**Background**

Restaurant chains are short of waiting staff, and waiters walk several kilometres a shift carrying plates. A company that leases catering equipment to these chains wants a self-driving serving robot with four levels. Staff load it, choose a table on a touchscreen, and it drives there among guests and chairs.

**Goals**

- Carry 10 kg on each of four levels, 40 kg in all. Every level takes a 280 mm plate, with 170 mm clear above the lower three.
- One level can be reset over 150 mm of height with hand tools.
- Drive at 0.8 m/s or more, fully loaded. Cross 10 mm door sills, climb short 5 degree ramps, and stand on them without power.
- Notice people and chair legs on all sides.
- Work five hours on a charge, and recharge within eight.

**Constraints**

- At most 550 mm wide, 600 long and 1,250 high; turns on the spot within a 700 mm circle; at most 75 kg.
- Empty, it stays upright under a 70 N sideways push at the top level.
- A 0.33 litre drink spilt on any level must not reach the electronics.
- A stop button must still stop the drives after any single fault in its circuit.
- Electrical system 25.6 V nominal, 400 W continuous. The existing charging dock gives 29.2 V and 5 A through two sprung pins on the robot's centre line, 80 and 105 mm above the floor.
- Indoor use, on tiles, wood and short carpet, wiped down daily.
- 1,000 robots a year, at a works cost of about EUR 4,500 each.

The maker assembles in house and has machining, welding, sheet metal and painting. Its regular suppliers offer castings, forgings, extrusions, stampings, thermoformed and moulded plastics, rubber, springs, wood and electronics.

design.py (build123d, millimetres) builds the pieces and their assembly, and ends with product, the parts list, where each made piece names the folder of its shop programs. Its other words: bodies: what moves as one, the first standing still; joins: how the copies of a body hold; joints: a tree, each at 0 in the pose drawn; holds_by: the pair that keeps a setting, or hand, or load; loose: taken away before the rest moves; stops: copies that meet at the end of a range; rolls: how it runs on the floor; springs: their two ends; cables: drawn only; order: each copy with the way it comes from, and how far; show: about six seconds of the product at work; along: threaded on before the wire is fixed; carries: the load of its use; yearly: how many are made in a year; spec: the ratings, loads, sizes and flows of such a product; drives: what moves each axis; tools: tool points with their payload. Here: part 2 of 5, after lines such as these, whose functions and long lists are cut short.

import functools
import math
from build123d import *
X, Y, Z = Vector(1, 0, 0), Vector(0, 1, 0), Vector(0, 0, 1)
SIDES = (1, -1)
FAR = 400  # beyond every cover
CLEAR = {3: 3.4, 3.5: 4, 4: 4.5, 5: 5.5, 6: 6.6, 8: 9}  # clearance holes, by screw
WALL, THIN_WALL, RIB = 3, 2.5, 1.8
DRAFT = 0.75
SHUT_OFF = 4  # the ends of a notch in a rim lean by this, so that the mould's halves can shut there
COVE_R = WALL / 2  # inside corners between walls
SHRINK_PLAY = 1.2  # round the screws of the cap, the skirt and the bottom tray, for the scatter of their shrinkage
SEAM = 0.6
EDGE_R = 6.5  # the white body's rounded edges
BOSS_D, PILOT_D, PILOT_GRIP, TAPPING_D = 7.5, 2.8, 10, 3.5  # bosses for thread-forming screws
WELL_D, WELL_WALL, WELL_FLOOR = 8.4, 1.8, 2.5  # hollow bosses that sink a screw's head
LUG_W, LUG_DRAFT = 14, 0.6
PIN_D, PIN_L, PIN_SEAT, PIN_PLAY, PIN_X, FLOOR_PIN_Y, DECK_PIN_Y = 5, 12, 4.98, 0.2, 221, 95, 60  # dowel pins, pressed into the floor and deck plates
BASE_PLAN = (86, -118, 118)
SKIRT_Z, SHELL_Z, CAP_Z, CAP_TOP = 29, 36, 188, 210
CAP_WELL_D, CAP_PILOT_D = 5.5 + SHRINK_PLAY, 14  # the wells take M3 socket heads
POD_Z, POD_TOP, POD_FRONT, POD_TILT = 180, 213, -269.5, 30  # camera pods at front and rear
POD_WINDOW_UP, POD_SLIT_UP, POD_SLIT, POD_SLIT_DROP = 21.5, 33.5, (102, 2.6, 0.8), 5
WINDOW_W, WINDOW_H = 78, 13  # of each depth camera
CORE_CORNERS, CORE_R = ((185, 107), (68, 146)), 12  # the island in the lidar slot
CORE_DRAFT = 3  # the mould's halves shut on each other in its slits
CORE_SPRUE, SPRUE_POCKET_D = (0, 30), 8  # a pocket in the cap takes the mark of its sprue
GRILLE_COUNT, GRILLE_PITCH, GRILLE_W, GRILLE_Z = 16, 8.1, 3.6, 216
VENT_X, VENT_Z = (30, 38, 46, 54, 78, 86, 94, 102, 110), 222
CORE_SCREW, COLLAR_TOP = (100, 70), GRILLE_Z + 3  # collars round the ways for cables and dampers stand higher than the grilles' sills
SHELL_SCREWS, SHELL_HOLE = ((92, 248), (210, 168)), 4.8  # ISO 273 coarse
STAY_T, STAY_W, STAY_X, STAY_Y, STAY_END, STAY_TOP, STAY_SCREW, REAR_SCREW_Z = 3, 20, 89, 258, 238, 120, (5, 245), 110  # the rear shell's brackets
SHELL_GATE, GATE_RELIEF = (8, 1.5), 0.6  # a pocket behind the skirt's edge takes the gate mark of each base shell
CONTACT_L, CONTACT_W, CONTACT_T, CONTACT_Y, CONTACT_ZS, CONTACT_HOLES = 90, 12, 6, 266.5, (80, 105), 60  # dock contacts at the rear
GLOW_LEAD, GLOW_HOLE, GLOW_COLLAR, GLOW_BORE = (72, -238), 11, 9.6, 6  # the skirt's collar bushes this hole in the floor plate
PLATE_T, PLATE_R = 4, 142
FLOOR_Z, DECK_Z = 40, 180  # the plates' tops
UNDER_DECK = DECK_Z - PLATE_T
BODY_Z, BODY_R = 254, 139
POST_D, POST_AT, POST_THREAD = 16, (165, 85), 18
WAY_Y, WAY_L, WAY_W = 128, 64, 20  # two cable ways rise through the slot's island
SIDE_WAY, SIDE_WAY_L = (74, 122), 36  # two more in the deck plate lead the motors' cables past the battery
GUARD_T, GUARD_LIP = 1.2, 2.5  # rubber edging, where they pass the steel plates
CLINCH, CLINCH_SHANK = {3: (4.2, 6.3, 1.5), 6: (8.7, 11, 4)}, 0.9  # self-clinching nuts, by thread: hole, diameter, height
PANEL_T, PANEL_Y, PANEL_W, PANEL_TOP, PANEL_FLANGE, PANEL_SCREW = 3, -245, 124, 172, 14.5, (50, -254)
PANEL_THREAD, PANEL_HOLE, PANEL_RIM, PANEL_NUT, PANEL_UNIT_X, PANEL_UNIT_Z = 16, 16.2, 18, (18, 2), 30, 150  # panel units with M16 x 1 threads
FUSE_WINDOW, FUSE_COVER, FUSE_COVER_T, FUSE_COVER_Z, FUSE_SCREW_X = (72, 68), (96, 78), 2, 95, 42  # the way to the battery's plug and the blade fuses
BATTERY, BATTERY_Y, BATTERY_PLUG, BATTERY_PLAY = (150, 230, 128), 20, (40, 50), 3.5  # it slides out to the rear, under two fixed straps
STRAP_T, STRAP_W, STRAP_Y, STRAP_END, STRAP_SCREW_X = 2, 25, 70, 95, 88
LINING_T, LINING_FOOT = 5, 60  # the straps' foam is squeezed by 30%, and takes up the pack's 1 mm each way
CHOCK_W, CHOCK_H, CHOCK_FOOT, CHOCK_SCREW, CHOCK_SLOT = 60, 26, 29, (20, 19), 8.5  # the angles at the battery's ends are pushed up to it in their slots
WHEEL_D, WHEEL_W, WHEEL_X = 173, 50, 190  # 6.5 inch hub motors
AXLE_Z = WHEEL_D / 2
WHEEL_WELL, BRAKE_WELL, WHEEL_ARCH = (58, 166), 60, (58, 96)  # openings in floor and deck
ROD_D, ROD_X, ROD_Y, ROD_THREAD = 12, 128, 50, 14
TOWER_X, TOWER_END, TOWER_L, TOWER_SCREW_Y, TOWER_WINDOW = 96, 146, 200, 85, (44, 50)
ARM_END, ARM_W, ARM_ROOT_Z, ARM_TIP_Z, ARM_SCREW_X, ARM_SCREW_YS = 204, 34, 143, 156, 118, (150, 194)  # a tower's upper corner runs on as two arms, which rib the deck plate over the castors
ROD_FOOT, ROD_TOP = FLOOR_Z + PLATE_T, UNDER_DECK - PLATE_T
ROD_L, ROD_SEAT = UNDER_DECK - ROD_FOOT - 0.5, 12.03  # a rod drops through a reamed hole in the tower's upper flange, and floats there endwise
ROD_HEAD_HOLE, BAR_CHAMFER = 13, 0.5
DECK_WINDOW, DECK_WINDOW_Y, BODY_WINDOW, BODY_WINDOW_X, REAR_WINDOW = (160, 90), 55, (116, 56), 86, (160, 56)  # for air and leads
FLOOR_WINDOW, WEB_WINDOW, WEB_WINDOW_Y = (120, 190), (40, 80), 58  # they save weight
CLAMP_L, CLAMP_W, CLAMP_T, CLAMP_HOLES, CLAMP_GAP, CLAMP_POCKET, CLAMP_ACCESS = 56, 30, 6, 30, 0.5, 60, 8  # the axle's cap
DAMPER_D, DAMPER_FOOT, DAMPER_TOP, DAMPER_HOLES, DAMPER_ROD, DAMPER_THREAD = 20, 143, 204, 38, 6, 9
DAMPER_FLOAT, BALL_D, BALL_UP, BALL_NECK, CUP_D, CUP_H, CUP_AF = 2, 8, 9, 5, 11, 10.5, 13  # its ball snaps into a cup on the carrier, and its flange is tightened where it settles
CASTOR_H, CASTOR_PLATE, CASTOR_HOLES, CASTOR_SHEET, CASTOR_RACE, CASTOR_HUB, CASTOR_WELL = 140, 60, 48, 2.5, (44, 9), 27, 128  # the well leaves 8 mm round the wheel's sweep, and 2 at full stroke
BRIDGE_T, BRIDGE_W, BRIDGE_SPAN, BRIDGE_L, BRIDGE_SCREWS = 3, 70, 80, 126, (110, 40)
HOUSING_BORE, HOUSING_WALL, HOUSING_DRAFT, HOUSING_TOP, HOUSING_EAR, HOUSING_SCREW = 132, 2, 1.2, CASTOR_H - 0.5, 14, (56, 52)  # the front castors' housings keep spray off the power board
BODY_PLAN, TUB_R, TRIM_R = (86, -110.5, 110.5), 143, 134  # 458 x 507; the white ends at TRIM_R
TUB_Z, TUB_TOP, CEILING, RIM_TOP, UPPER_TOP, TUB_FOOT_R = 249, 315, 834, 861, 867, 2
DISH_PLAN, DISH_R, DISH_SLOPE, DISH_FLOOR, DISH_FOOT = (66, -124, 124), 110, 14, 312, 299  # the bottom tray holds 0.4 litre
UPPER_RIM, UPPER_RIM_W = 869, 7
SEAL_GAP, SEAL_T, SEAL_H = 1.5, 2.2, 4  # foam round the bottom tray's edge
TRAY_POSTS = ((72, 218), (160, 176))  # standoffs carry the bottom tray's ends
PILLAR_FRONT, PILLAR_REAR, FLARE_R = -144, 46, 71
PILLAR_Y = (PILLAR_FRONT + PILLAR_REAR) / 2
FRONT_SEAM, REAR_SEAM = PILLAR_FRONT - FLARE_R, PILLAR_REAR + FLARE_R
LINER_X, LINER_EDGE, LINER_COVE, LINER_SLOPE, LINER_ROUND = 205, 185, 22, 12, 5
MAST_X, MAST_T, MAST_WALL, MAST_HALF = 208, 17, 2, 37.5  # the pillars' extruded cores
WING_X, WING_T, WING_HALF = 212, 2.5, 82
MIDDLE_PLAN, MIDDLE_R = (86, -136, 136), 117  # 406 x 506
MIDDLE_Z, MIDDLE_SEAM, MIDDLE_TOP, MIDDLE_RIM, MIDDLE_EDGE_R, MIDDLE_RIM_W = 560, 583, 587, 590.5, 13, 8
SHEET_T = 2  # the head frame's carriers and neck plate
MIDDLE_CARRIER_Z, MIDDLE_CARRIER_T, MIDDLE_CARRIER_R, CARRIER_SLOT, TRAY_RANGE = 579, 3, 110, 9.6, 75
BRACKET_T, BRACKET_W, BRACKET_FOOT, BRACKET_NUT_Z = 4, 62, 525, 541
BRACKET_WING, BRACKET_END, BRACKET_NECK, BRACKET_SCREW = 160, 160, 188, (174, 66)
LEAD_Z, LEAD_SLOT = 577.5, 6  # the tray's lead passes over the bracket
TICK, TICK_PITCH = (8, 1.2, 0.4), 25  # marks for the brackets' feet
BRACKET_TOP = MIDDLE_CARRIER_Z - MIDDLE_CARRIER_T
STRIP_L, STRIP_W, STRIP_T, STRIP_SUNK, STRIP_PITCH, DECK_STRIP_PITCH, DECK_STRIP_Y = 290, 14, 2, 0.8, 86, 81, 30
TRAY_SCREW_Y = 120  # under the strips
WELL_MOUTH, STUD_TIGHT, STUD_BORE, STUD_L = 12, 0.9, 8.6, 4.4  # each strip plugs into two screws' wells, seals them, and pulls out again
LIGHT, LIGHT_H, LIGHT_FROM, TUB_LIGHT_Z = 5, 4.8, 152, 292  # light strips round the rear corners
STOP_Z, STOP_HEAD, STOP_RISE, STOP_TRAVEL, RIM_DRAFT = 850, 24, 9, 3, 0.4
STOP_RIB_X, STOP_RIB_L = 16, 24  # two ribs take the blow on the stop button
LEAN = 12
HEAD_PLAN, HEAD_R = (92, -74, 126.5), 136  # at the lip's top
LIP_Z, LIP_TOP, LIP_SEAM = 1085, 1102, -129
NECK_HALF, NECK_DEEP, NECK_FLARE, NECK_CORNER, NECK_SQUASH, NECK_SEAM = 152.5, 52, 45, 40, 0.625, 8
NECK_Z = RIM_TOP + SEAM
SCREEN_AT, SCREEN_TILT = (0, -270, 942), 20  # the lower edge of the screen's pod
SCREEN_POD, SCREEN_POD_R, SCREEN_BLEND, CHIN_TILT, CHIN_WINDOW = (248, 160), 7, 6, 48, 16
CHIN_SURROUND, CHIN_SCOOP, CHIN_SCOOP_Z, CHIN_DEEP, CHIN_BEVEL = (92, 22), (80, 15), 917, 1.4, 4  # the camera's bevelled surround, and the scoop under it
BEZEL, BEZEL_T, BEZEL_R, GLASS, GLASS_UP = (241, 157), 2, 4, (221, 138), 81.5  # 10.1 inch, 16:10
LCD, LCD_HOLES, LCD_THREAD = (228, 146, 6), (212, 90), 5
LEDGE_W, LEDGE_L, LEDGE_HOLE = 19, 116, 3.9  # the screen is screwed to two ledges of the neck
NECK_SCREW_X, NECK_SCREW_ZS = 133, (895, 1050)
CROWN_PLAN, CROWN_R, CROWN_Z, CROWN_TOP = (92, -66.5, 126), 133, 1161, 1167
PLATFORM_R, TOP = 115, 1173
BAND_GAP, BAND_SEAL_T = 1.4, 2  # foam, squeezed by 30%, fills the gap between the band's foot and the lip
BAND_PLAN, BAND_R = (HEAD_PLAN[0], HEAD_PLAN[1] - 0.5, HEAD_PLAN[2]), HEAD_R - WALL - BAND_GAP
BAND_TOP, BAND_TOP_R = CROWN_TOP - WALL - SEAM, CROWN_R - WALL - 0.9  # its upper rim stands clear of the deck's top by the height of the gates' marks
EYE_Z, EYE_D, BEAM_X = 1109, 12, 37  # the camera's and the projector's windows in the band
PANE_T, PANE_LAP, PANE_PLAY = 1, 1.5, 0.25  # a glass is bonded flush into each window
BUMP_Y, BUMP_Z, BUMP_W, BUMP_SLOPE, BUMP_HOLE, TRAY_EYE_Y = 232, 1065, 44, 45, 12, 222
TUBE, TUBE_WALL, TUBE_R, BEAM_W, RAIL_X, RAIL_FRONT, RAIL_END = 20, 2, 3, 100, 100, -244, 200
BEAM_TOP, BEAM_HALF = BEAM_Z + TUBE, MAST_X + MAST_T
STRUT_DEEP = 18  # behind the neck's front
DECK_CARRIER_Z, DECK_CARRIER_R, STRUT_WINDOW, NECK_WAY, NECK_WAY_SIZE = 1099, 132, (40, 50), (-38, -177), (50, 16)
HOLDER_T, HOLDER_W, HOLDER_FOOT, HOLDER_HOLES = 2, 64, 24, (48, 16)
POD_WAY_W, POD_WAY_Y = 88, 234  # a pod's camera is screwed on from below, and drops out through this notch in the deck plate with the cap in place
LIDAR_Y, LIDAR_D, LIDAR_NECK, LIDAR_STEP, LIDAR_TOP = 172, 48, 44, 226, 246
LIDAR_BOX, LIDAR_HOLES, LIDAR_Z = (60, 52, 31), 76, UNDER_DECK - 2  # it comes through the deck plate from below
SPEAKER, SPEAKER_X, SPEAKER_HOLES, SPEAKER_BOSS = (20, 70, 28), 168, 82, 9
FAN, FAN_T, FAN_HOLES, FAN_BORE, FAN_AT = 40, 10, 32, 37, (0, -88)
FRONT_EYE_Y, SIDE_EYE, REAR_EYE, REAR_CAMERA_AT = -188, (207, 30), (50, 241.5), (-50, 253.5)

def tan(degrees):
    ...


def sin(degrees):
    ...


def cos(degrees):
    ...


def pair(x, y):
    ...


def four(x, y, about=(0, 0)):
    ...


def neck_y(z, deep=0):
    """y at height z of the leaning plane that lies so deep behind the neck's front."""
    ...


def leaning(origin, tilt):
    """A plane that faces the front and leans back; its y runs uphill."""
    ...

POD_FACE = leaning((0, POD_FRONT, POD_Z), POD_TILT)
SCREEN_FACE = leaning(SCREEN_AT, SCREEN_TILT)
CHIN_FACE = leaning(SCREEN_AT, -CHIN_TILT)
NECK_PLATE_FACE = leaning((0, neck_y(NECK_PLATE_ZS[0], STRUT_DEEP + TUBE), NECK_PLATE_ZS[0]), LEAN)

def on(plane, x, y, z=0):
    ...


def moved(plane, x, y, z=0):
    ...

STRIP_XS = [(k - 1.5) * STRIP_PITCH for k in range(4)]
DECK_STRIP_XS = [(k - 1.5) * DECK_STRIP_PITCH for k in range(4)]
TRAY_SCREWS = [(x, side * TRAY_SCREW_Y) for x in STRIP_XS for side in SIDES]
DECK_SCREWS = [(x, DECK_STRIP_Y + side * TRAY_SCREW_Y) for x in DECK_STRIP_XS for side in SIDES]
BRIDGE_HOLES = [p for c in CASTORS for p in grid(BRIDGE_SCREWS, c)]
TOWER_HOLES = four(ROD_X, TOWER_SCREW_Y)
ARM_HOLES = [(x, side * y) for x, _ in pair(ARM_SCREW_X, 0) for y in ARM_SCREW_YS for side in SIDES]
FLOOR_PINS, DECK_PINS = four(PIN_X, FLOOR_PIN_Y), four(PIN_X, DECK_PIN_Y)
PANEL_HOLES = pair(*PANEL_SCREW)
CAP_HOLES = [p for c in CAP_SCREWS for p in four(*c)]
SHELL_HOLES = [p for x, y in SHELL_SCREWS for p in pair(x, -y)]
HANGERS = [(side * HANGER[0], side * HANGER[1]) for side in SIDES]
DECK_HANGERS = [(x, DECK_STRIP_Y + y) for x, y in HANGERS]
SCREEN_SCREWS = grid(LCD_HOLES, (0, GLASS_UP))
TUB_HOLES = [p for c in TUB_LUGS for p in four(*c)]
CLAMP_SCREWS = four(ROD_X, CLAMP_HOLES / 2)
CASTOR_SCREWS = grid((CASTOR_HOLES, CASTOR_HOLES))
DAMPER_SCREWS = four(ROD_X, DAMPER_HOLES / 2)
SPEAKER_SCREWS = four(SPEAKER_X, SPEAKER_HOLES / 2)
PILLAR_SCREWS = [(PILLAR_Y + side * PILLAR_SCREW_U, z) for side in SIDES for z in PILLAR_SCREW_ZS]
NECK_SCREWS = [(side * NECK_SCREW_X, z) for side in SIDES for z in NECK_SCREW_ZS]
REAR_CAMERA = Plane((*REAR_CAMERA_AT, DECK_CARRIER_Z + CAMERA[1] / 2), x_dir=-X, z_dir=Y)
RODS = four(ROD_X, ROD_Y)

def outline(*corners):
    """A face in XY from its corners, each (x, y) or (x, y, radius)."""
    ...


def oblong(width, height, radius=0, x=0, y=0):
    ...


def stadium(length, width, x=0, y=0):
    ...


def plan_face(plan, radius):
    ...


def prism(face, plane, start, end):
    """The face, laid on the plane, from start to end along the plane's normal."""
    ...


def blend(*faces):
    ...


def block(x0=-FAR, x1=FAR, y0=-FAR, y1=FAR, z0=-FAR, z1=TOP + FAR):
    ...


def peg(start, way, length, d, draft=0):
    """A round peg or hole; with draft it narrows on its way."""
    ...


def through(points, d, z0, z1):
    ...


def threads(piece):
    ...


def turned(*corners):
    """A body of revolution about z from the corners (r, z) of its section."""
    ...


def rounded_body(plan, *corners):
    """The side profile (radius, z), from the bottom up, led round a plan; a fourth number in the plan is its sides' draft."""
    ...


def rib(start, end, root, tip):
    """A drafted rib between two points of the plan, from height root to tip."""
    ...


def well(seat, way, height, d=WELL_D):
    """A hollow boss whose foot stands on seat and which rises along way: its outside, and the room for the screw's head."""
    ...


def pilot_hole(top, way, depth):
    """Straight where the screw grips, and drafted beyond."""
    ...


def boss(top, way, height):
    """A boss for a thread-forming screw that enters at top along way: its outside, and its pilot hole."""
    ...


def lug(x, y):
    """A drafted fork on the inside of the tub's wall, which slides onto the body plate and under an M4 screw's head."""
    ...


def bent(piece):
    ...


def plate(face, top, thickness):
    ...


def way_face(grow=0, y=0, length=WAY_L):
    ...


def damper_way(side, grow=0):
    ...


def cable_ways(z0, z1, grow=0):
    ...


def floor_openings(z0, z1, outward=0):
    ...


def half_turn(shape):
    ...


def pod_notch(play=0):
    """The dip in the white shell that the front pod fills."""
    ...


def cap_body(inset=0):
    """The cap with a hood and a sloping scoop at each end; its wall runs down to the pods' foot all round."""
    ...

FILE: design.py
def pod_windows():
    """The front pod's camera window and the brow above it, both drawn out toward the front."""
    length, width, deep = POD_SLIT
    up = POD_SLIT_UP + deep * tan(POD_TILT)
    half = [(length / 2 - width, up - width / 2, 1), (length / 2 - width - 1, up - POD_SLIT_DROP), (length / 2 - 1, up - POD_SLIT_DROP), (length / 2 + 0.5, up + width / 2, 3)]
    brow = outline(*half, *[(-c[0], *c[1:]) for c in half[::-1]])
    window = stadium(WINDOW_W, WINDOW_H, y=POD_WINDOW_UP - 0.5 + WALL * tan(POD_TILT))
    return [Solid.extrude(POD_FACE.offset(-inset) * face, -Y * 100) for face, inset in ((window, WALL), (brow, deep))]


def cap_wells():
    return [well((x, y, DECK_Z), Z, CAP_TOP - DECK_Z - 1, CAP_WELL_D) for x, y in CAP_HOLES]


def cap_pilot():
    return peg((0, 0, CAP_TOP), Z, POD_TOP - CAP_TOP, CAP_PILOT_D, 3)


def sprue_pocket():
    return peg((*CORE_SPRUE, CAP_TOP), -Z, GATE_RELIEF, SPRUE_POCKET_D, 30)


def make_cap():
    wells = cap_wells()
    bosses = [peg((x, y, CAP_TOP - 1), -Z, 11, BOSS_D, DRAFT) for x, y in four(*CORE_SCREW)]
    slots = [prism(stadium(3 + SHRINK_PLAY, CLEAR[3]), Plane((x, y, DECK_Z), x_dir=(x, y, 0), z_dir=Z), 0, WALL) for x, y in CAP_HOLES]  # they point at the middle, as the cap shrinks
    with BuildPart() as cap:
        add(cap_body())
        add(cap_body(WALL), mode=Mode.SUBTRACT)
        add(block(z1=CAP_Z).cut(pod_notch(), half_turn(pod_notch())), mode=Mode.SUBTRACT)
        add([outside for outside, _ in wells] + bosses + [cap_pilot()])
        add([rib((x, -105), (x, 105), CAP_TOP - 2, CAP_TOP - 11) for x in (-70, 70)] + [rib((-185, y), (185, y), CAP_TOP - 2, CAP_TOP - 10) for y in (-45, 45)])
        add([room for _, room in wells] + slots + through(four(*CORE_SCREW), PILOT_D, CAP_TOP - 12, CAP_TOP), mode=Mode.SUBTRACT)
        add(through(four(0, LIDAR_Y)[:2], LIDAR_D + 1, CAP_Z, POD_TOP) + through(four(*POST_AT), POST_D + 2, CAP_Z, POD_TOP) + cable_ways(CAP_Z, POD_TOP), mode=Mode.SUBTRACT)
        add([prism(damper_way(side), Plane.XY, CAP_Z, POD_TOP) for side in SIDES], mode=Mode.SUBTRACT)
        add([peg((0, 0, CAP_TOP - WALL), Z, WALL, CAP_PILOT_D - 2 * THIN_WALL, 3), sprue_pocket()], mode=Mode.SUBTRACT)
        add(pod_windows() + [half_turn(window) for window in pod_windows()], mode=Mode.SUBTRACT)
    return cap.part


CORE_TOP = BODY_Z - PLATE_T - 0.4


def slot_core_body(inset=0):
    (side_x, side_y), (end_x, end_y) = CORE_CORNERS
    quarter = [(side_x, side_y), (end_x, end_y)]
    corners = quarter + [(-x, y) for x, y in quarter[::-1]]
    corners += [(-x, -y) for x, y in corners]
    with BuildPart() as body:
        with BuildSketch(Plane.XY.offset(CORE_TOP)):
            add(outline(*[(x, y, CORE_R) for x, y in corners]))
            if inset:
                offset(amount=-inset)
        extrude(amount=-(CORE_TOP - CAP_TOP - inset), taper=CORE_DRAFT)
        if inset:
            fillet(body.edges().group_by(Axis.Z)[0], inset / 2)
    return body.part


def make_slot_core():
    floor = CAP_TOP + THIN_WALL
    speakers = [boss((x, y, floor + SPEAKER_BOSS), -Z, SPEAKER_BOSS) for x, y in SPEAKER_SCREWS]

    def slit(u, z):
        return outline((u - GRILLE_W / 2 + 0.3, z), (u + GRILLE_W / 2 - 0.3, z), (u + GRILLE_W / 2 + 0.1, BODY_Z), (u - GRILLE_W / 2 - 0.1, BODY_Z))

    def collars(low, root, tip):
        ends = [[Plane.XY.offset(z) * face for side in SIDES for face in (way_face(grow, side * WAY_Y), damper_way(side, grow))] for z, grow in ((low, root), (COLLAR_TOP, tip))]
        return [blend(*faces) for faces in zip(*ends)]

    with BuildPart() as core:
        add(slot_core_body())
        add(slot_core_body(THIN_WALL), mode=Mode.SUBTRACT)
        add([prism(slit((k - (GRILLE_COUNT - 1) / 2) * GRILLE_PITCH, GRILLE_Z), Plane.YZ, -FAR, FAR) for k in range(GRILLE_COUNT)], mode=Mode.SUBTRACT)
        add([prism(slit(side * x, VENT_Z), Plane.XZ, -FAR, FAR) for x in VENT_X for side in SIDES], mode=Mode.SUBTRACT)
        add([outside for outside, _ in speakers] + collars(floor - 1, RIB, RIB - 0.15))
        add([pilot for _, pilot in speakers] + collars(CAP_TOP, 0, 0.15), mode=Mode.SUBTRACT)
        add(through(four(*POST_AT), POST_D + 2, CAP_TOP, floor) + through(four(*CORE_SCREW), CLEAR[TAPPING_D], CAP_TOP, floor) + through([(0, 0)], CAP_PILOT_D + SEAM, CAP_TOP, floor), mode=Mode.SUBTRACT)
    return core.part


# ---------------------------------------------------------------- tub, pillars and trays


def tub_body():
    return rounded_body(BODY_PLAN, (TUB_R, TUB_Z, TUB_FOOT_R), (TUB_R, TUB_TOP, EDGE_R))


def tub_end(seam):
    """The tub's wall in front of y = seam."""
    with BuildPart() as wall:
        add(tub_body())
        add(rounded_body(BODY_PLAN, (TUB_R - WALL, TUB_Z - 1), (TUB_R - WALL, TUB_TOP - WALL - 1, EDGE_R - WALL), (TRIM_R, TUB_TOP - WALL + 0.4)), mode=Mode.SUBTRACT)
        add([plate(plan_face(BODY_PLAN, TRIM_R), TUB_TOP + 1, 2 * WALL), block(y0=seam - SEAM / 2)], mode=Mode.SUBTRACT)
        add([lug(x, y) & plate(plan_face(BODY_PLAN, TUB_R - 1), TUB_TOP, FAR) & block(y1=seam + LUG_W) for x, y in TUB_HOLES if y < 0])
    return wall.part


def rim_notches(x, y0, y1, floor, rim):
    """A notch in each side of a shell's rim, from x outward; its ends lean apart."""
    def section(side, z):
        grow = (z - floor) * tan(SHUT_OFF)
        return Plane.XY.offset(z) * oblong(FAR + 2 * grow, y1 - y0 + 2 * grow, 0, side * (x + FAR / 2), (y0 + y1) / 2)

    return [blend(section(side, floor), section(side, rim + 1)) for side in SIDES]


def light_notches(plan, rim):
    return rim_notches(plan[0], LIGHT_FROM, FAR, rim - LIGHT, rim)


def tub_slots():
    low, high, flare = TUB_LIGHT_Z, TUB_LIGHT_Z + LIGHT, 0.3  # the lights' slots flare outward for draft
    section = outline((TUB_R - WALL - 1, low), (TUB_R + 1, low - flare), (TUB_R + 1, high + flare), (TUB_R - WALL - 1, high))
    ring = Solid.revolve(Plane.XZ * section, 360, Axis.Z)
    return [Pos(side * BODY_PLAN[0], BODY_PLAN[1]) * ring & block(side * BODY_PLAN[0], side * FAR, -LIGHT_FROM, -FAR, low - 1, high + 1) for side in SIDES]


def make_tub_front():
    return tub_end(FRONT_SEAM)


def make_tub_rear():
    """Drawn facing the front, like its fellow."""
    with BuildPart() as tub:
        add(tub_end(-REAR_SEAM))
        add(tub_slots(), mode=Mode.SUBTRACT)
    return tub.part


def pillar_side(inset=0):
    """The pillar seen from the side, with its four flares."""
    low, high, front, rear, radius = TUB_TOP - inset, CEILING + inset, PILLAR_FRONT + inset, PILLAR_REAR - inset, FLARE_R + inset
    return outline((-FAR, 200), (FAR, 200), (FAR, low), (rear, low, radius), (rear, high, radius), (FAR, high), (FAR, 915),
                   (-FAR, 915), (-FAR, high), (front, high, radius), (front, low, radius), (-FAR, low))


def flared_edges(body, x):
    """The edges between a pillar's face and its flanks, outboard of x."""
    def bends(edge):
        middle = edge.position_at(0.5)
        faces = [face for face in body.faces() if any(edge.is_same(own) for own in face.edges())]
        return len(faces) == 2 and faces[0].normal_at(middle).dot(faces[1].normal_at(middle)) < 0.999

    return [e for e in body.edges() if TUB_TOP - 2 * WALL < e.center().Z < CEILING + 2 * WALL and e.bounding_box().max.X > x and abs(e.position_at(0.5).Y) < FAR - 1 and e.position_at(0.5).X < FAR - 1 and bends(e)]


@functools.cache
def pillar_body(inset=0):
    with BuildPart() as body:
        add(rounded_body(BODY_PLAN, (TUB_R - inset, TUB_Z - inset, 0 if inset else TUB_FOOT_R), (TUB_R - inset, RIM_TOP + inset)))
        add(prism(pillar_side(inset), Plane.YZ, 120, FAR), mode=Mode.INTERSECT)
        fillet(flared_edges(body.part, 130), EDGE_R - inset)
    return body.part


def pillar_span():
    return block(y0=FRONT_SEAM + SEAM / 2, y1=REAR_SEAM - SEAM / 2)


def make_left_pillar_cover():
    bosses = [boss((WING_X + WING_T, y, z), X, BODY_PLAN[0] + TUB_R - WALL - WING_X - WING_T) for y, z in PILLAR_SCREWS]
    with BuildPart() as cover:
        add(pillar_body())
        add([pillar_body(WALL), plate(plan_face(BODY_PLAN, TRIM_R), TOP, TOP)], mode=Mode.SUBTRACT)
        add(pillar_span(), mode=Mode.INTERSECT)
        add([outside for outside, _ in bosses])
        add([pilot for _, pilot in bosses], mode=Mode.SUBTRACT)
    return cover.part


def make_right_pillar_cover():
    with BuildPart() as cover:
        add(mirror(make_left_pillar_cover(), Plane.YZ, mode=Mode.PRIVATE))
    return cover.part


@functools.cache
def liner_body(inset=0):
    """The pillar's dark inner face, which coves into the tray below and the ceiling above."""
    face, start = LINER_X + inset, LINER_EDGE - 30

    def rise(x):
        return (x - LINER_EDGE + 1) * tan(LINER_SLOPE) - inset / cos(LINER_SLOPE)

    with BuildPart() as body:
        add(prism(outline((start, 220), (FAR, 220), (FAR, 895), (start, 895), (start, CEILING - rise(start)), (face, CEILING - rise(face), LINER_COVE + inset),
                          (face, TUB_TOP + rise(face), LINER_COVE + inset), (start, TUB_TOP + rise(start))), Plane.XZ, -FAR, FAR))
        # The flanks close inward by their draft
        add(blend(*[Plane.YZ.offset(x) * pillar_side(inset + (BODY_PLAN[0] + TRIM_R - x) * tan(DRAFT)) for x in (120, FAR)]), mode=Mode.INTERSECT)
        fillet(flared_edges(body.part, start + 5), LINER_ROUND - inset)
    return body.part


def liner_span():
    return plate(plan_face(BODY_PLAN, TRIM_R - SEAM), RIM_TOP, RIM_TOP - TUB_Z) & block(x0=LINER_EDGE + SEAM / 2, y1=REAR_SEAM - SEAM / 2)


def liner_wells():
    return [well((WING_X, y, z), -X, WING_X - LINER_X - 1) for y, z in PILLAR_SCREWS]


WINDOW_FOOT = BRACKET_FOOT - TRAY_RANGE
WINDOW_TOP = BRACKET_TOP + TRAY_RANGE - 2 * BRACKET_T + math.sqrt((2 * BRACKET_T) ** 2 - (LINER_X - MAST_X + 2 * BRACKET_T) ** 2)  # it meets the bracket's bend


def liner_ticks():
    length, width, deep = TICK
    return [prism(oblong(length, width, 0, PILLAR_Y + BRACKET_W / 2 + length, z), Plane.YZ, LINER_X - 1, LINER_X + deep) for z in range(WINDOW_FOOT, BRACKET_FOOT + TRAY_RANGE + 1, TICK_PITCH)]


def make_left_liner():
    wells = liner_wells()
    with BuildPart() as liner:
        add(liner_body())
        add(liner_body(THIN_WALL), mode=Mode.SUBTRACT)
        add(liner_span(), mode=Mode.INTERSECT)
        add([outside for outside, _ in wells])
        add([room for _, room in wells] + [peg((WING_X, y, z), -X, WALL, CLEAR[TAPPING_D]) for y, z in PILLAR_SCREWS] + liner_ticks(), mode=Mode.SUBTRACT)
        # The tray bracket slides in this window, whose ends are its stops; the notch above it is for the lead
        add(block(LINER_X, MAST_X, PILLAR_Y - BRACKET_W / 2 - 0.5, PILLAR_Y + BRACKET_W / 2 + 0.5, WINDOW_FOOT, WINDOW_TOP), mode=Mode.SUBTRACT)
        add(block(LINER_X, MAST_X, PILLAR_Y - LEAD_SLOT / 2, PILLAR_Y + LEAD_SLOT / 2, WINDOW_FOOT, LEAD_Z + TRAY_RANGE + LEAD_SLOT / 2), mode=Mode.SUBTRACT)
    return liner.part


def make_right_liner():
    with BuildPart() as liner:
        add(mirror(make_left_liner(), Plane.YZ, mode=Mode.PRIVATE))
    return liner.part


def pillar_notches():
    """What the liners take from the upper shell, and the pillars' covers, which go on round its corners."""
    corners = block(y0=FRONT_SEAM - SEAM / 2, y1=0).cut(plate(plan_face(BODY_PLAN, TRIM_R - SEAM), TOP, TOP)) & block(z0=TUB_TOP, z1=TOP)
    return [*corners.solids(), *[block(side * (LINER_EDGE - SEAM / 2), side * FAR, FRONT_SEAM - SEAM / 2, REAR_SEAM + SEAM / 2) for side in SIDES]]


# Each tray's top: height of its face, height of what it is screwed to, places of its strips and screws
TRAY_TOPS = {
    "Bottom tray": (DISH_FLOOR, BODY_Z, [(x, 0) for x in STRIP_XS], TRAY_SCREWS),
    "Middle tray": (MIDDLE_TOP, MIDDLE_CARRIER_Z, [(x, 0) for x in STRIP_XS], TRAY_SCREWS),
    "Upper tray": (UPPER_TOP, BEAM_TOP + SHEET_T, [(x, 0) for x in STRIP_XS], TRAY_SCREWS),
    "Deck top": (TOP, DECK_CARRIER_Z, [(x, DECK_STRIP_Y) for x in DECK_STRIP_XS], DECK_SCREWS),
}


def tray_wells(piece):
    """However deep they are, all trays' wells have one mouth."""
    top, seat, _, screws = TRAY_TOPS[piece]
    d = WELL_MOUTH - 2 * (top - STRIP_SUNK - seat - WELL_FLOOR) * tan(DRAFT)
    return [well((x, y, seat), Z, top - seat - 1, d) for x, y in screws]


def tray_recesses(piece):
    """The beds of a tray's four strips, and the screws' wells under them."""
    top, _, strips, _ = TRAY_TOPS[piece]
    beds = [prism(stadium(STRIP_L + SEAM, STRIP_W + SEAM), Plane((x, y, top), x_dir=Y, z_dir=Z), -STRIP_SUNK, 1) for x, y in strips]
    return beds + [room for _, room in tray_wells(piece)]


def tray_ribs(piece, rib_x, rib_y):
    top, seat, strips, _ = TRAY_TOPS[piece]
    y, tip = strips[0][1], max(seat, top - 13)
    return [rib((-rib_x, y + v), (rib_x, y + v), top - 2, tip) for v in (-rib_y, -80, -27, 27, 80, rib_y)] + [rib((u, y - rib_y), (u, y + rib_y), top - 2, tip + 0.5) for u in (-rib_x + 2, -85, 0, 85, rib_x - 2)]


def tray_top(piece, skin, hole, ribs):
    """A tray's skin with its wells, ribs, beds and screw holes."""
    _, seat, _, screws = TRAY_TOPS[piece]
    with BuildPart() as tray:
        add(skin)
        add([outside for outside, _ in tray_wells(piece)])
        add(ribs)
        add(tray_recesses(piece), mode=Mode.SUBTRACT)
        add(through(screws, hole, seat, seat + WALL), mode=Mode.SUBTRACT)
    return tray.part


def liner_room(side, grow):
    """The plan of the notch that a liner takes from the bottom tray."""
    return oblong(FAR, FAR, 0, side * (LINER_EDGE + SEAM / 2 - grow + FAR / 2), REAR_SEAM - SEAM / 2 + grow - FAR / 2)


@functools.cache
def bottom_tray_body(inset=0):
    """A dish with a down-turned edge."""
    gap, lean = SEAL_GAP + inset, (TUB_TOP - inset - DISH_FOOT) * tan(DRAFT)
    with BuildPart() as body:
        add(rounded_body(BODY_PLAN, (TRIM_R - gap + lean, DISH_FOOT), (TRIM_R - gap, TUB_TOP - inset)))
        add([blend(Plane.XY.offset(DISH_FOOT) * liner_room(side, gap - lean), Plane.XY.offset(TUB_TOP - inset) * liner_room(side, gap)) for side in SIDES], mode=Mode.SUBTRACT)
        if inset == WALL:  # the inside corners of its edge
            fillet([e for e in body.edges() if e.center().Z > DISH_FOOT + 1 and (e.center().Z > TUB_TOP - WALL - 1 or abs(e.center().X) > LINER_EDGE - 2 * WALL)], COVE_R)
        add(rounded_body(DISH_PLAN, (DISH_R - DISH_SLOPE, DISH_FLOOR - inset, 20), (DISH_R, TUB_TOP - inset), (DISH_R, TUB_TOP + 1)), mode=Mode.SUBTRACT)
    return body.part

def make_bottom_tray():
    """Its ribs run from edge to edge, through the screws' wells and the feet that stand on the posts."""
    top, within = TUB_TOP - 1, bottom_tray_body(WALL / 2)
    across = [rib((-FAR, side * y), (FAR, side * y), top, DISH_FOOT + 0.3) for y in (TRAY_SCREW_Y / 3, TRAY_SCREW_Y, *[y for _, y in TRAY_POSTS]) for side in SIDES]
    along = [rib((x, -FAR), (x, FAR), top, DISH_FOOT + 0.6) for x in (*STRIP_XS, *[side * x for x, _ in TRAY_POSTS for side in SIDES])]
    seat = BODY_Z + HEXAGON_STANDOFF_MALE_L
    feet = [boss((x, y, seat), Z, face - WALL - seat) for place, face in zip(TRAY_POSTS, (DISH_FLOOR, TUB_TOP - 0.8)) for x, y in four(*place)]
    with BuildPart() as tray:
        add(tray_top("Bottom tray", bottom_tray_body() - bottom_tray_body(WALL), 4 + SHRINK_PLAY, [each & within for each in across + along]))
        add([outside for outside, _ in feet])
        add([hollow for _, hollow in feet], mode=Mode.SUBTRACT)
    return tray.part


def make_tray_seal():
    """As it lies round the bottom tray, before the tub and the liners squeeze it."""
    def edge(gap):
        return plan_face(BODY_PLAN, TRIM_R - gap).cut(*[liner_room(side, gap) for side in SIDES])

    with BuildPart() as seal:
        with BuildSketch(Plane.XY.offset(TUB_TOP - 0.2)):
            add(edge(SEAL_GAP - SEAL_T))
            add(edge(SEAL_GAP), mode=Mode.SUBTRACT)
        extrude(amount=-SEAL_H)
    return seal.part


def middle_tray_body(inset=0):
    rim, low = MIDDLE_R - MIDDLE_RIM_W, MIDDLE_SEAM + SEAM
    with BuildPart() as body:
        add(rounded_body(MIDDLE_PLAN, (MIDDLE_R - inset, low), (MIDDLE_R - 0.2 - inset, MIDDLE_RIM - inset, 3.5 - inset)))
        add(rounded_body(MIDDLE_PLAN, (rim - 6 + inset / 4, MIDDLE_TOP - inset, 6), (rim + 1 + inset / 4, MIDDLE_RIM + 0.5 - inset)), mode=Mode.SUBTRACT)
    return body.part


def make_middle_tray():
    return tray_top("Middle tray", middle_tray_body() - middle_tray_body(WALL), CLEAR[TAPPING_D], tray_ribs("Middle tray", 155, 180))


def shell_with_bosses(skin, floor, top, screws):
    bosses = [boss((x, y, top), -Z, top - floor) for x, y in screws]
    with BuildPart() as shell:
        add(skin)
        add([outside for outside, _ in bosses])
        add([pilot for _, pilot in bosses], mode=Mode.SUBTRACT)
    return shell.part


def middle_shell_body(inset=0):
    return rounded_body(MIDDLE_PLAN, (MIDDLE_R - 0.5 - inset, MIDDLE_Z + inset, MIDDLE_EDGE_R - inset), (MIDDLE_R - inset, MIDDLE_SEAM))


def middle_shell_notches():
    """For the lights, and for the brackets."""
    half = BRACKET_W / 2 + 1
    return light_notches(MIDDLE_PLAN, MIDDLE_SEAM) + rim_notches(BRACKET_NECK, PILLAR_Y - half, PILLAR_Y + half, BRACKET_TOP - BRACKET_T - 7, MIDDLE_SEAM)


def make_middle_shell():
    with BuildPart() as shell:
        add(shell_with_bosses(middle_shell_body() - middle_shell_body(THIN_WALL), MIDDLE_Z + THIN_WALL, BRACKET_TOP, TRAY_SCREWS + HANGERS))
        add(middle_shell_notches(), mode=Mode.SUBTRACT)
    return shell.part


def upper_shell_body(inset=0):
    return rounded_body(BODY_PLAN, (TUB_R - RIM_DRAFT - inset, CEILING + inset, EDGE_R - inset), (TUB_R - inset, RIM_TOP))


def stop_hole():
    return peg((0, BODY_PLAN[2] + TUB_R - 2 * WALL, STOP_Z), Y, 100, PANEL_HOLE)


def make_upper_shell():
    with BuildPart() as shell:
        add(shell_with_bosses(upper_shell_body() - upper_shell_body(WALL), CEILING + WALL, BEAM_TOP, TRAY_SCREWS + HANGERS))
        add([rib((x, y - STOP_RIB_L), (x, y), CEILING + 1, BEAM_TOP - 1) & upper_shell_body(WALL / 2) for x, y in pair(STOP_RIB_X, BODY_PLAN[2] + TUB_R)])
        add(pillar_notches() + light_notches(BODY_PLAN, RIM_TOP) + [stop_hole()], mode=Mode.SUBTRACT)
    return shell.part


def upper_tray_body(inset=0):
    """Its rim goes on round the neck's foot."""
    rim, behind = TUB_R - UPPER_RIM_W, neck_y(UPPER_RIM, NECK_DEEP) + UPPER_RIM_W - inset
    dish = rounded_body(BODY_PLAN, (rim - 5 + inset / 4, UPPER_TOP - inset, 6), (rim + 1 + inset / 4, UPPER_RIM + 0.5 - inset))
    with BuildPart() as body:
        add(rounded_body(BODY_PLAN, (TUB_R - inset, NECK_Z), (TUB_R - 0.15 - inset, UPPER_RIM - inset, 3.5 - inset)))
        add(dish.cut(plate(oblong(2 * (NECK_HALF + UPPER_RIM_W - inset), FAR, NECK_CORNER * NECK_SQUASH - inset, y=behind - FAR / 2), TOP, FAR)), mode=Mode.SUBTRACT)
    return body.part


def neck_notch():
    """The neck stands in this notch of the upper tray."""
    rear, flat, deep = neck_y(UPPER_RIM, NECK_DEEP) + SEAM, NECK_HALF - NECK_CORNER, NECK_CORNER * NECK_SQUASH + SEAM
    with BuildPart() as notch:
        with BuildSketch(Plane.XY.offset(RIM_TOP)):
            with Locations(pair(flat, rear - deep)):
                Ellipse(NECK_CORNER + SEAM, deep)
            with Locations((0, rear)):
                Rectangle(2 * flat, 2 * deep, align=(Align.CENTER, Align.MAX))
            with Locations((0, rear - deep)):
                Rectangle(2 * (NECK_HALF + SEAM), 100, align=(Align.CENTER, Align.MAX))
        extrude(amount=10)
    return notch.part


def make_upper_tray():
    with BuildPart() as tray:
        add(tray_top("Upper tray", upper_tray_body() - upper_tray_body(WALL), CLEAR[TAPPING_D], tray_ribs("Upper tray", 165, 180)))
        add(neck_notch(), mode=Mode.SUBTRACT)
    return tray.part


# ---------------------------------------------------------------- neck and deck


def leaning_body(inset=0, low=NECK_Z - 20, high=LIP_TOP + 20):
    """The deck's plan, led down the neck's slope."""
    start = Pos(0, (low - LIP_TOP) * tan(LEAN), low) * plan_face(HEAD_PLAN, HEAD_R - inset)
    return Solid.extrude(start, Vector(0, tan(LEAN), 1) * (high - low))


def beyond_upper_tray(inset):
    """The neck's foot stays within the upper tray's front edge."""
    return block(y1=-200, z1=TOP).cut(plate(plan_face(BODY_PLAN, TUB_R - inset), TOP, FAR))


def screen_pod(inset=0):
    width, height = SCREEN_POD
    deep, chin = 36, 90 - SCREEN_TILT - CHIN_TILT  # the chin falls away by this much from the screen's normal
    faces = []
    for back in (inset, deep):
        low, high = inset / cos(chin) - back * tan(chin), height - inset / cos(SCREEN_TILT + 5) + back * tan(SCREEN_TILT + 5)
        faces.append(SCREEN_FACE.offset(-back) * oblong(width - 2 * inset + 2 * back * tan(11), high - low, SCREEN_POD_R - inset + back / 3, y=(low + high) / 2))
    return blend(*faces)


@functools.cache
def neck_front_body(inset=0):
    def front_view(y):
        # The neck's sides and the lip's underside close toward the front by their draft
        half, under = NECK_HALF - inset + (y - neck_y(965, NECK_SEAM)) * tan(DRAFT), LIP_Z + inset + (LIP_SEAM - 20 - y) * tan(DRAFT)
        corners = [(half, NECK_Z - 10), (half, under, NECK_FLARE + inset), (FAR, under), (FAR, LIP_TOP + 10)]
        return Plane.XZ.offset(-y) * outline(*corners, *[(-c[0], *c[1:]) for c in corners[::-1]])

    with BuildPart() as body:
        add(leaning_body(inset))
        add(blend(front_view(-100), front_view(-FAR)), mode=Mode.INTERSECT)
        fillet([e for e in body.edges() if abs(e.position_at(0.5).X) > NECK_HALF - inset - 2 and e.position_at(0.5).Z < LIP_Z + inset + 2 and e.position_at(0.5).Y < -101
                and e.position_at(0.5).Z > NECK_Z - 9 and abs(e.position_at(0).X - e.position_at(1).X) + abs(e.position_at(0).Z - e.position_at(1).Z) > 1], EDGE_R - inset)
        add(beyond_upper_tray(inset), mode=Mode.SUBTRACT)
        add(screen_pod(inset))
        fillet(body.edges(Select.NEW), SCREEN_BLEND + inset / WALL)
    return body.part


def neck_seam(play):
    """All that lies behind the seam between the neck's two shells."""
    return leaning_body(NECK_SEAM + play).cut(beyond_upper_tray(NECK_SEAM + play))


def neck_span():
    return block(y1=LIP_SEAM - SEAM / 2, z0=NECK_Z, z1=LIP_TOP)


def chin_recesses():
    """Both are bevelled all round, and drawn out toward the front."""
    def recess(face, width, height):
        floor, mouth = stadium(width - 2 * CHIN_BEVEL, height - 2 * CHIN_BEVEL), stadium(width + CHIN_BEVEL, height + CHIN_BEVEL)
        return blend(face.offset(-CHIN_DEEP) * floor, face.offset(CHIN_DEEP / 2) * mouth) + Solid.extrude(face.offset(CHIN_DEEP / 2) * mouth, -Y * 30)

    return [recess(moved(CHIN_FACE, 0, -CHIN_WINDOW), *CHIN_SURROUND), recess(leaning((0, neck_y(CHIN_SCOOP_Z), CHIN_SCOOP_Z), LEAN), *CHIN_SCOOP)]


def behind_screen(width, height, x, up, front, back):
    """A block between two depths behind the screen's face. It runs level, and narrows rearward by its draft; its sizes are those at the back."""
    faces = []
    for deep in (front, back):
        grow = 2 * (back - deep) * tan(2 * DRAFT)
        faces.append(SCREEN_FACE.offset(-deep) * oblong(width + grow, height + grow, 1, x, up + (deep - back) * tan(SCREEN_TILT)))
    return blend(*faces)


def screen_pocket():
    slant = LCD[2] * tan(SCREEN_TILT)
    return behind_screen(LCD[0] + 1, LCD[1] + 1 + slant, 0, GLASS_UP + slant / 2, -1, LCD[2])


def make_neck_front():
    chin = on(CHIN_FACE, 0, -CHIN_WINDOW).Z
    with BuildPart() as neck:
        add(neck_front_body())
        add([neck_front_body(WALL), neck_seam(-SEAM / 2).cut(block(-NECK_SCREW_X, NECK_SCREW_X))], mode=Mode.SUBTRACT)
        add(neck_span(), mode=Mode.INTERSECT)
        for x, z in NECK_SCREWS:
            start = Vector(x, neck_y(z, STRUT_DEEP + TUBE) + 2, z)
            add(peg(start, -Y, 45, BOSS_D, -DRAFT).split(NECK_PLATE_FACE) & leaning_body(WALL / 2) & plate(plan_face(BODY_PLAN, TUB_R - WALL / 2), TOP, FAR))
            add(pilot_hole(start - Y * 1.5, -Y, 45) & leaning_body(WALL - 0.5) & plate(plan_face(BODY_PLAN, TUB_R - WALL + 0.5), TOP, FAR), mode=Mode.SUBTRACT)
        add([behind_screen(LEDGE_W, LEDGE_L, x, up, 1, LCD[2] + THIN_WALL) for x, up in pair((LCD[0] + 1 - LEDGE_W) / 2 + THIN_WALL, GLASS_UP)])
        add([screen_pocket(), *[peg(on(SCREEN_FACE, x, up, -LCD[2] - THIN_WALL / 2) - Y * WALL, Y, 2 * WALL, LEDGE_HOLE) for x, up in SCREEN_SCREWS]], mode=Mode.SUBTRACT)
        add([prism(stadium(WINDOW_W, 11, y=chin + 1), Plane.XZ, 240, FAR), *chin_recesses()], mode=Mode.SUBTRACT)
    return neck.part


@functools.cache
def neck_rear_body(inset=0):
    """An upright neck that coves into the deck's underside, flattened front to back and leaned."""
    corner, rise = NECK_CORNER - inset, tan(1)
    body = rounded_body((NECK_HALF - NECK_CORNER, -100, 0), (corner, NECK_Z - 30), (corner, LIP_Z + inset, NECK_FLARE + inset), (220, LIP_Z + inset), (220, LIP_TOP + 30))
    shift = neck_y(0, NECK_DEEP - inset) - corner * NECK_SQUASH
    return body.transform_geometry(Matrix([[1, 0, 0, 0], [0, NECK_SQUASH, tan(LEAN), shift], [0, rise * NECK_SQUASH, 1, -rise * 35], [0, 0, 0, 1]]))


def neck_seat(x, z):
    return Vector(x, neck_y(z, STRUT_DEEP + TUBE + SHEET_T) + 0.5, z)


def neck_wells():
    return [well(neck_seat(x, z), Y, 20) for x, z in NECK_SCREWS]


def make_neck_rear():
    plate_rear = NECK_PLATE_FACE.offset(-SHEET_T)
    with BuildPart() as neck:
        add(neck_rear_body())
        add(neck_rear_body(WALL), mode=Mode.SUBTRACT)
        add(neck_seam(SEAM / 2) & neck_span(), mode=Mode.INTERSECT)
        for x, z in NECK_SCREWS:
            start = Vector(x, neck_y(z, STRUT_DEEP + TUBE), z)
            add(peg(start, Y, 20, WELL_D + 2 * WELL_WALL, -DRAFT).split(plate_rear, Keep.BOTTOM) & neck_rear_body(WALL / 2))
            add(peg(start, Y, 20, CLEAR[TAPPING_D]), mode=Mode.SUBTRACT)
        add([room for _, room in neck_wells()], mode=Mode.SUBTRACT)
    return neck.part


def make_bezel():
    """Drawn on the face of the screen's pod."""
    with BuildPart() as bezel:
        with BuildSketch():
            with Locations((0, SCREEN_POD[1] / 2)):
                RectangleRounded(*BEZEL, BEZEL_R)
            with Locations((0, GLASS_UP)):
                RectangleRounded(GLASS[0] + SEAM, GLASS[1] + SEAM, 1, mode=Mode.SUBTRACT)
        extrude(amount=BEZEL_T)
        fillet(bezel.faces().sort_by(Axis.Z)[-1].outer_wire().edges(), 1)
    return bezel.part


@functools.cache
def deck_shell_body(inset=0):
    tip, high = BUMP_Z + inset * math.sqrt(2), LIP_Z + WALL + 1
    with BuildPart() as body:
        add(rounded_body(HEAD_PLAN, (HEAD_R - 0.4 - inset, LIP_Z + inset, EDGE_R + 1 - inset), (HEAD_R - inset, LIP_TOP)))
        add(blend(*[Plane.XY.offset(z) * oblong(BUMP_W - 2 * inset + (z - BUMP_Z) / 5, 2 * (z - tip), y=BUMP_Y) for z in (tip + 1, high)]))
    return body.part


def make_deck_shell():
    with BuildPart() as shell:
        add(shell_with_bosses(deck_shell_body() - deck_shell_body(WALL), LIP_Z + WALL, DECK_CARRIER_Z - SHEET_T, DECK_SCREWS + DECK_HANGERS))
        add([block(y1=LIP_SEAM + SEAM / 2), peg((0, TRAY_EYE_Y, BUMP_Z), Z, LIP_Z - BUMP_Z, BUMP_HOLE)], mode=Mode.SUBTRACT)
        # Toward the seam the lip is eased for the band's seal, to meet the neck's leaning lip
        add(plate(plan_face(BAND_PLAN, BAND_R + BAND_GAP - 0.15), LIP_TOP, LIP_TOP - DECK_CARRIER_Z), mode=Mode.SUBTRACT)
    return shell.part


def band_body(inset=0):
    return blend(Plane.XY.offset(DECK_CARRIER_Z) * plan_face(BAND_PLAN, BAND_R - inset), Plane.XY.offset(BAND_TOP) * plan_face(CROWN_PLAN, BAND_TOP_R - inset))


def band_face(x, end, z=EYE_Z):
    """The band's outside at the front (end -1) or at the rear (1)."""
    foot, top = [Vector(x, plan[1 if end < 0 else 2] + end * radius, height) for plan, radius, height in ((BAND_PLAN, BAND_R, DECK_CARRIER_Z), (CROWN_PLAN, BAND_TOP_R, BAND_TOP))]
    return Plane(foot + (top - foot) * ((z - foot.Z) / (top.Z - foot.Z)), x_dir=-X * end, z_dir=(-X * end).cross(top - foot))


def round_window(grow=0):
    return Face(Wire.make_circle(EYE_D / 2 + grow))


def square_window(grow=0):
    return oblong(EYE_D + 1 + 2 * grow, EYE_D + 2 * grow, 3 + grow)


def long_window(grow=0):
    return stadium(WINDOW_W + 2 * grow, EYE_D + 2 * grow)


# The colour camera's and the projector's; at the rear a wide-angle camera's and a depth camera's
BAND_WINDOWS = [(round_window, band_face(0, -1)), (square_window, band_face(BEAM_X, -1)), (round_window, band_face(REAR_EYE[0], 1)), (long_window, band_face(REAR_CAMERA_AT[0], 1, REAR_CAMERA.origin.Z + 0.5))]


def band_window(window, face):
    """A window with the seat of its glass, both drawn out level, and the way they are drawn."""
    out = Y * math.copysign(1, face.z_dir.Y)
    return Solid.extrude(face * window(), out * 40).translate(-out * 2 * WALL) + Solid.extrude(face.offset(-PANE_T) * window(PANE_LAP + PANE_PLAY), out * 40), out


def make_band():
    with BuildPart() as band:
        add(band_body())
        add([band_body(WALL), *[band_window(*window)[0] for window in BAND_WINDOWS]], mode=Mode.SUBTRACT)
    return band.part


def pane(window):
    with BuildPart() as glass:
        extrude(window(PANE_LAP), amount=-PANE_T, dir=Z)
    return glass.part


def make_round_glass():
    return pane(round_window)


def make_square_glass():
    return pane(square_window)


def make_long_glass():
    return pane(long_window)


def make_band_seal():
    """As it lies round the band's foot, level with the lip's top, before the lip squeezes it."""
    with BuildPart() as seal:
        add(band_body(-BAND_SEAL_T))
        add([band_body(), block(z0=LIP_TOP)], mode=Mode.SUBTRACT)
    return seal.part


def deck_top_body(inset=0):
    return rounded_body(CROWN_PLAN, (CROWN_R - inset, CROWN_Z), (CROWN_R - 0.15 - inset, CROWN_TOP - inset, 0 if inset else 3), (PLATFORM_R - inset, CROWN_TOP - inset), (PLATFORM_R - 1 - inset, TOP - inset, 0 if inset else 3))


def make_deck_top():
    return tray_top("Deck top", deck_top_body() - deck_top_body(WALL), CLEAR[TAPPING_D], tray_ribs("Deck top", 150, 160))


def strip_body():
    with BuildPart() as strip:
        with BuildSketch():
            SlotOverall(STRIP_L, STRIP_W)
        extrude(amount=STRIP_T)
        fillet(strip.edges().group_by(Axis.Z)[-1], 1)
    return strip.part


def make_tray_strip():
    with BuildPart() as strip:
        add(strip_body())
        with BuildSketch():
            with Locations(*pair(TRAY_SCREW_Y, 0)):
                Circle((WELL_MOUTH + STUD_TIGHT) / 2)
                Circle(STUD_BORE / 2, mode=Mode.SUBTRACT)
        extrude(amount=-STUD_L)
        chamfer(strip.edges().group_by(Axis.Z)[0].filter_by(lambda edge: edge.radius > STUD_BORE / 2 + 1), 0.8)
    return strip.part


# ---------------------------------------------------------------- chassis


def holes(points, d):
    """Cuts round holes into the sketch at hand."""
    with Locations(*points):
        Circle(d / 2, mode=Mode.SUBTRACT)


def windows(points, size, radius=8):
    """Cuts rounded windows into the sketch at hand."""
    with Locations(*points):
        RectangleRounded(*size, radius, mode=Mode.SUBTRACT)


def make_floor_plate():
    """Its edges lie open in the wheels' wells, so they are rounded before painting."""
    with BuildPart() as floor:
        with BuildSketch(Plane.XY.offset(FLOOR_Z)):
            add(plan_face(BASE_PLAN, PLATE_R))
            holes(TOWER_HOLES, CLEAR[6])
            holes(RODS, ROD_HEAD_HOLE)
            holes(CLAMP_SCREWS, CLAMP_ACCESS)
            holes(SHELL_HOLES, SHELL_HOLE)
            holes(FLOOR_PINS, PIN_SEAT)
            holes([GLOW_LEAD], GLOW_HOLE)
            windows([(0, BATTERY_Y)], FLOOR_WINDOW)
        extrude(amount=-PLATE_T)
        add(floor_openings(SHELL_Z, FLOOR_Z, WHEEL_W) + threads("Floor plate"), mode=Mode.SUBTRACT)  # the wheels' wells are open, so a motor comes out sideways
    return floor.part


def make_deck_plate():
    with BuildPart() as deck:
        with BuildSketch(Plane.XY.offset(DECK_Z)):
            add(plan_face(BASE_PLAN, PLATE_R))
            windows(pair(WHEEL_X, 0), WHEEL_ARCH)
            windows([(0, side * DECK_WINDOW_Y) for side in SIDES], DECK_WINDOW)
            windows([(0, side * (POD_WAY_Y + POD_WAY_W / 2)) for side in SIDES], (POD_WAY_W, POD_WAY_W), 2)
            holes(TOWER_HOLES + ARM_HOLES, CLEAR[6])
            holes(RODS, ROD_HEAD_HOLE)
            holes(BRIDGE_HOLES, CLEAR[4])
            holes(DECK_PINS, PIN_SEAT)
            holes(pair(ROD_X, 0), DAMPER_D + DAMPER_FLOAT)
            windows([(0, side * LIDAR_Y) for side in SIDES], (LIDAR_BOX[0] + 1, LIDAR_BOX[1] + 1), 3)
            holes(four(*POST_AT), CLEAR[8])
            with Locations(*pair(*SIDE_WAY)):
                add(way_face(GUARD_T, length=SIDE_WAY_L), mode=Mode.SUBTRACT)
        extrude(amount=-PLATE_T)
        add(cable_ways(UNDER_DECK, DECK_Z, GUARD_T) + threads("Deck plate"), mode=Mode.SUBTRACT)
    return deck.part


def make_body_plate():
    with BuildPart() as body:
        with BuildSketch(Plane.XY.offset(BODY_Z)):
            add(plan_face(BODY_PLAN, BODY_R))
            windows(pair(BODY_WINDOW_X, 0), BODY_WINDOW)
            windows([(0, -FAN_AT[1] - 6)], REAR_WINDOW)
            holes([FAN_AT], FAN_BORE - 3)
            holes(four(*POST_AT), CLEAR[8])
        extrude(amount=-PLATE_T)
        add(cable_ways(BODY_Z - PLATE_T, BODY_Z, GUARD_T) + threads("Body plate"), mode=Mode.SUBTRACT)
    return body.part


def make_wheel_tower():
    """The left one; the right one is the same piece, turned round."""
    with BuildPart() as tower:
        add(bent("Wheel tower"))
        for end in SIDES:
            add(prism(outline((end * TOWER_L / 2, 0), (end * TOWER_L / 2, ARM_ROOT_Z, 4), (end * ARM_END, ARM_TIP_Z), (end * ARM_END, 0)), Plane.YZ, 0, FAR), mode=Mode.SUBTRACT)
            add(prism(outline((TOWER_END, end * TOWER_L / 2), (TOWER_X + ARM_W, end * ARM_SCREW_YS[0]), (TOWER_X + ARM_W, end * ARM_END), (TOWER_END, end * ARM_END)), Plane.XY, ROD_TOP, UNDER_DECK), mode=Mode.SUBTRACT)
        with BuildSketch(Plane.YZ.offset(TOWER_X)):  # the motor's lead rides up and down in this window
            with Locations((0, AXLE_Z)):
                RectangleRounded(*TOWER_WINDOW, 8)
            with Locations(*pair(WEB_WINDOW_Y, (FLOOR_Z + UNDER_DECK) / 2)):
                RectangleRounded(*WEB_WINDOW, 8)
        extrude(amount=PLATE_T, mode=Mode.SUBTRACT)
        add(through(RODS[:2], CLEAR[6], FLOOR_Z, ROD_FOOT) + through(RODS[:2], ROD_SEAT, ROD_TOP, UNDER_DECK) + through(TOWER_HOLES[:2] + ARM_HOLES[:4], CLINCH[6][0], FLOOR_Z, UNDER_DECK), mode=Mode.SUBTRACT)
        add(through([(ROD_X, 0)], DAMPER_D + DAMPER_FLOAT, ROD_TOP, UNDER_DECK) + through(DAMPER_SCREWS[:2], CLEAR[5], ROD_TOP, UNDER_DECK), mode=Mode.SUBTRACT)
        add(through(CLAMP_SCREWS[:2], CLAMP_ACCESS, FLOOR_Z, ROD_FOOT), mode=Mode.SUBTRACT)  # a key reaches the axle's cap from below
    return tower.part


def make_castor_bridge():
    with BuildPart() as bridge:
        add(bent("Castor bridge"))
        add(through(CASTOR_SCREWS, CLINCH[6][0], CASTOR_H, CASTOR_H + BRIDGE_T) + threads("Castor bridge"), mode=Mode.SUBTRACT)
    return bridge.part


def housing_body(inset=0):
    radius, top = HOUSING_BORE / 2 + HOUSING_WALL - inset, HOUSING_TOP - inset
    return turned((0, FLOOR_Z), (radius, FLOOR_Z), (radius - (top - FLOOR_Z) * tan(HOUSING_DRAFT), top, 6 - inset), (0, top))


def housing_ears():
    ears = [Location((x, y), (0, 0, math.degrees(math.atan2(y, x)))) * stadium(3 * HOUSING_EAR, HOUSING_EAR, -HOUSING_EAR) for x, y in pair(*HOUSING_SCREW)]
    return [plate(ear, FLOOR_Z + THIN_WALL, THIN_WALL) for ear in ears]


def make_castor_housing():
    """A pot over a castor's well. The castor's plate fills the hole in its roof."""
    with BuildPart() as housing:
        add([housing_body(), *housing_ears()])
        add([housing_body(HOUSING_WALL), plate(oblong(CASTOR_PLATE + 2, CASTOR_PLATE + 2, 6), HOUSING_TOP, HOUSING_WALL)], mode=Mode.SUBTRACT)
        add(through(pair(*HOUSING_SCREW), CLEAR[4], FLOOR_Z, FLOOR_Z + THIN_WALL), mode=Mode.SUBTRACT)
    return housing.part


def make_service_panel():
    with BuildPart() as panel:
        add(bent("Service panel"))
        add([peg((x, PANEL_Y, z), Y, PANEL_T, PANEL_HOLE) for x, z in pair(PANEL_UNIT_X, PANEL_UNIT_Z)] + through(PANEL_HOLES, CLEAR[4], FLOOR_Z, FLOOR_Z + PANEL_T), mode=Mode.SUBTRACT)
        add([prism(oblong(*FUSE_WINDOW, 6, y=FUSE_COVER_Z), Plane.XZ, -PANEL_Y - PANEL_T, -PANEL_Y), *threads("Service panel")], mode=Mode.SUBTRACT)
    return panel.part


def make_fuse_cover():
    with BuildPart() as cover:
        with BuildSketch():
            RectangleRounded(*FUSE_COVER, 6)
            holes(pair(FUSE_SCREW_X, 0), CLEAR[4])
        extrude(amount=FUSE_COVER_T)
    return cover.part


def make_shell_bracket():
    with BuildPart() as bracket:
        add(bent("Shell bracket"))
        add(through(pair(*STAY_SCREW), CLEAR[4], FLOOR_Z, FLOOR_Z + STAY_T) + threads("Shell bracket"), mode=Mode.SUBTRACT)
    return bracket.part


def make_battery_strap():
    with BuildPart() as strap:
        add(bent("Battery strap"))
        add(through(pair(STRAP_SCREW_X, 0), CLEAR[4], FLOOR_Z, FLOOR_Z + STRAP_T), mode=Mode.SUBTRACT)
    return strap.part


def make_strap_lining():
    """As it lies in its strap, before the battery squeezes it."""
    half, top = BATTERY[0] / 2 + BATTERY_PLAY, FLOOR_Z + BATTERY[2] + BATTERY_PLAY
    side = [(half - LINING_T, top - LINING_T, 5), (half - LINING_T, LINING_FOOT + LINING_T), (half - 1, LINING_FOOT), (half, LINING_FOOT), (half, top, STRAP_T)]
    with BuildPart() as lining:
        add(prism(outline(*side, *[(-c[0], *c[1:]) for c in side[::-1]]), Plane.XZ, -STRAP_W / 2, STRAP_W / 2))
    return lining.part


def make_battery_stop():
    """The rear one; its face is y = 0."""
    with BuildPart() as stop:
        add(bent("Battery stop"))
        with BuildSketch():
            with Locations(*pair(*CHOCK_SCREW)):
                SlotOverall(CHOCK_SLOT, CLEAR[4], rotation=90)
        extrude(amount=STRAP_T, mode=Mode.SUBTRACT)
    return stop.part

def tapped_bar(piece, d, length):
    with BuildPart() as bar:
        with BuildSketch():
            Circle(d / 2)
        extrude(amount=length)
        chamfer(bar.edges().filter_by(GeomType.CIRCLE), BAR_CHAMFER)
        add(threads(piece), mode=Mode.SUBTRACT)
    return bar.part


def make_slot_post():
    return tapped_bar("Slot post", POST_D, BODY_Z - PLATE_T - DECK_Z)


def make_dock_contact():
    with BuildPart() as contact:
        with BuildSketch():
            SlotOverall(CONTACT_L, CONTACT_W)
        extrude(amount=CONTACT_T)
        add(threads("Dock contact"), mode=Mode.SUBTRACT)
    return contact.part


HOLDER_RAMP = Plane((0, 0, HOLDER_T / 2), x_dir=X, z_dir=(0, sin(POD_TILT), cos(POD_TILT)))
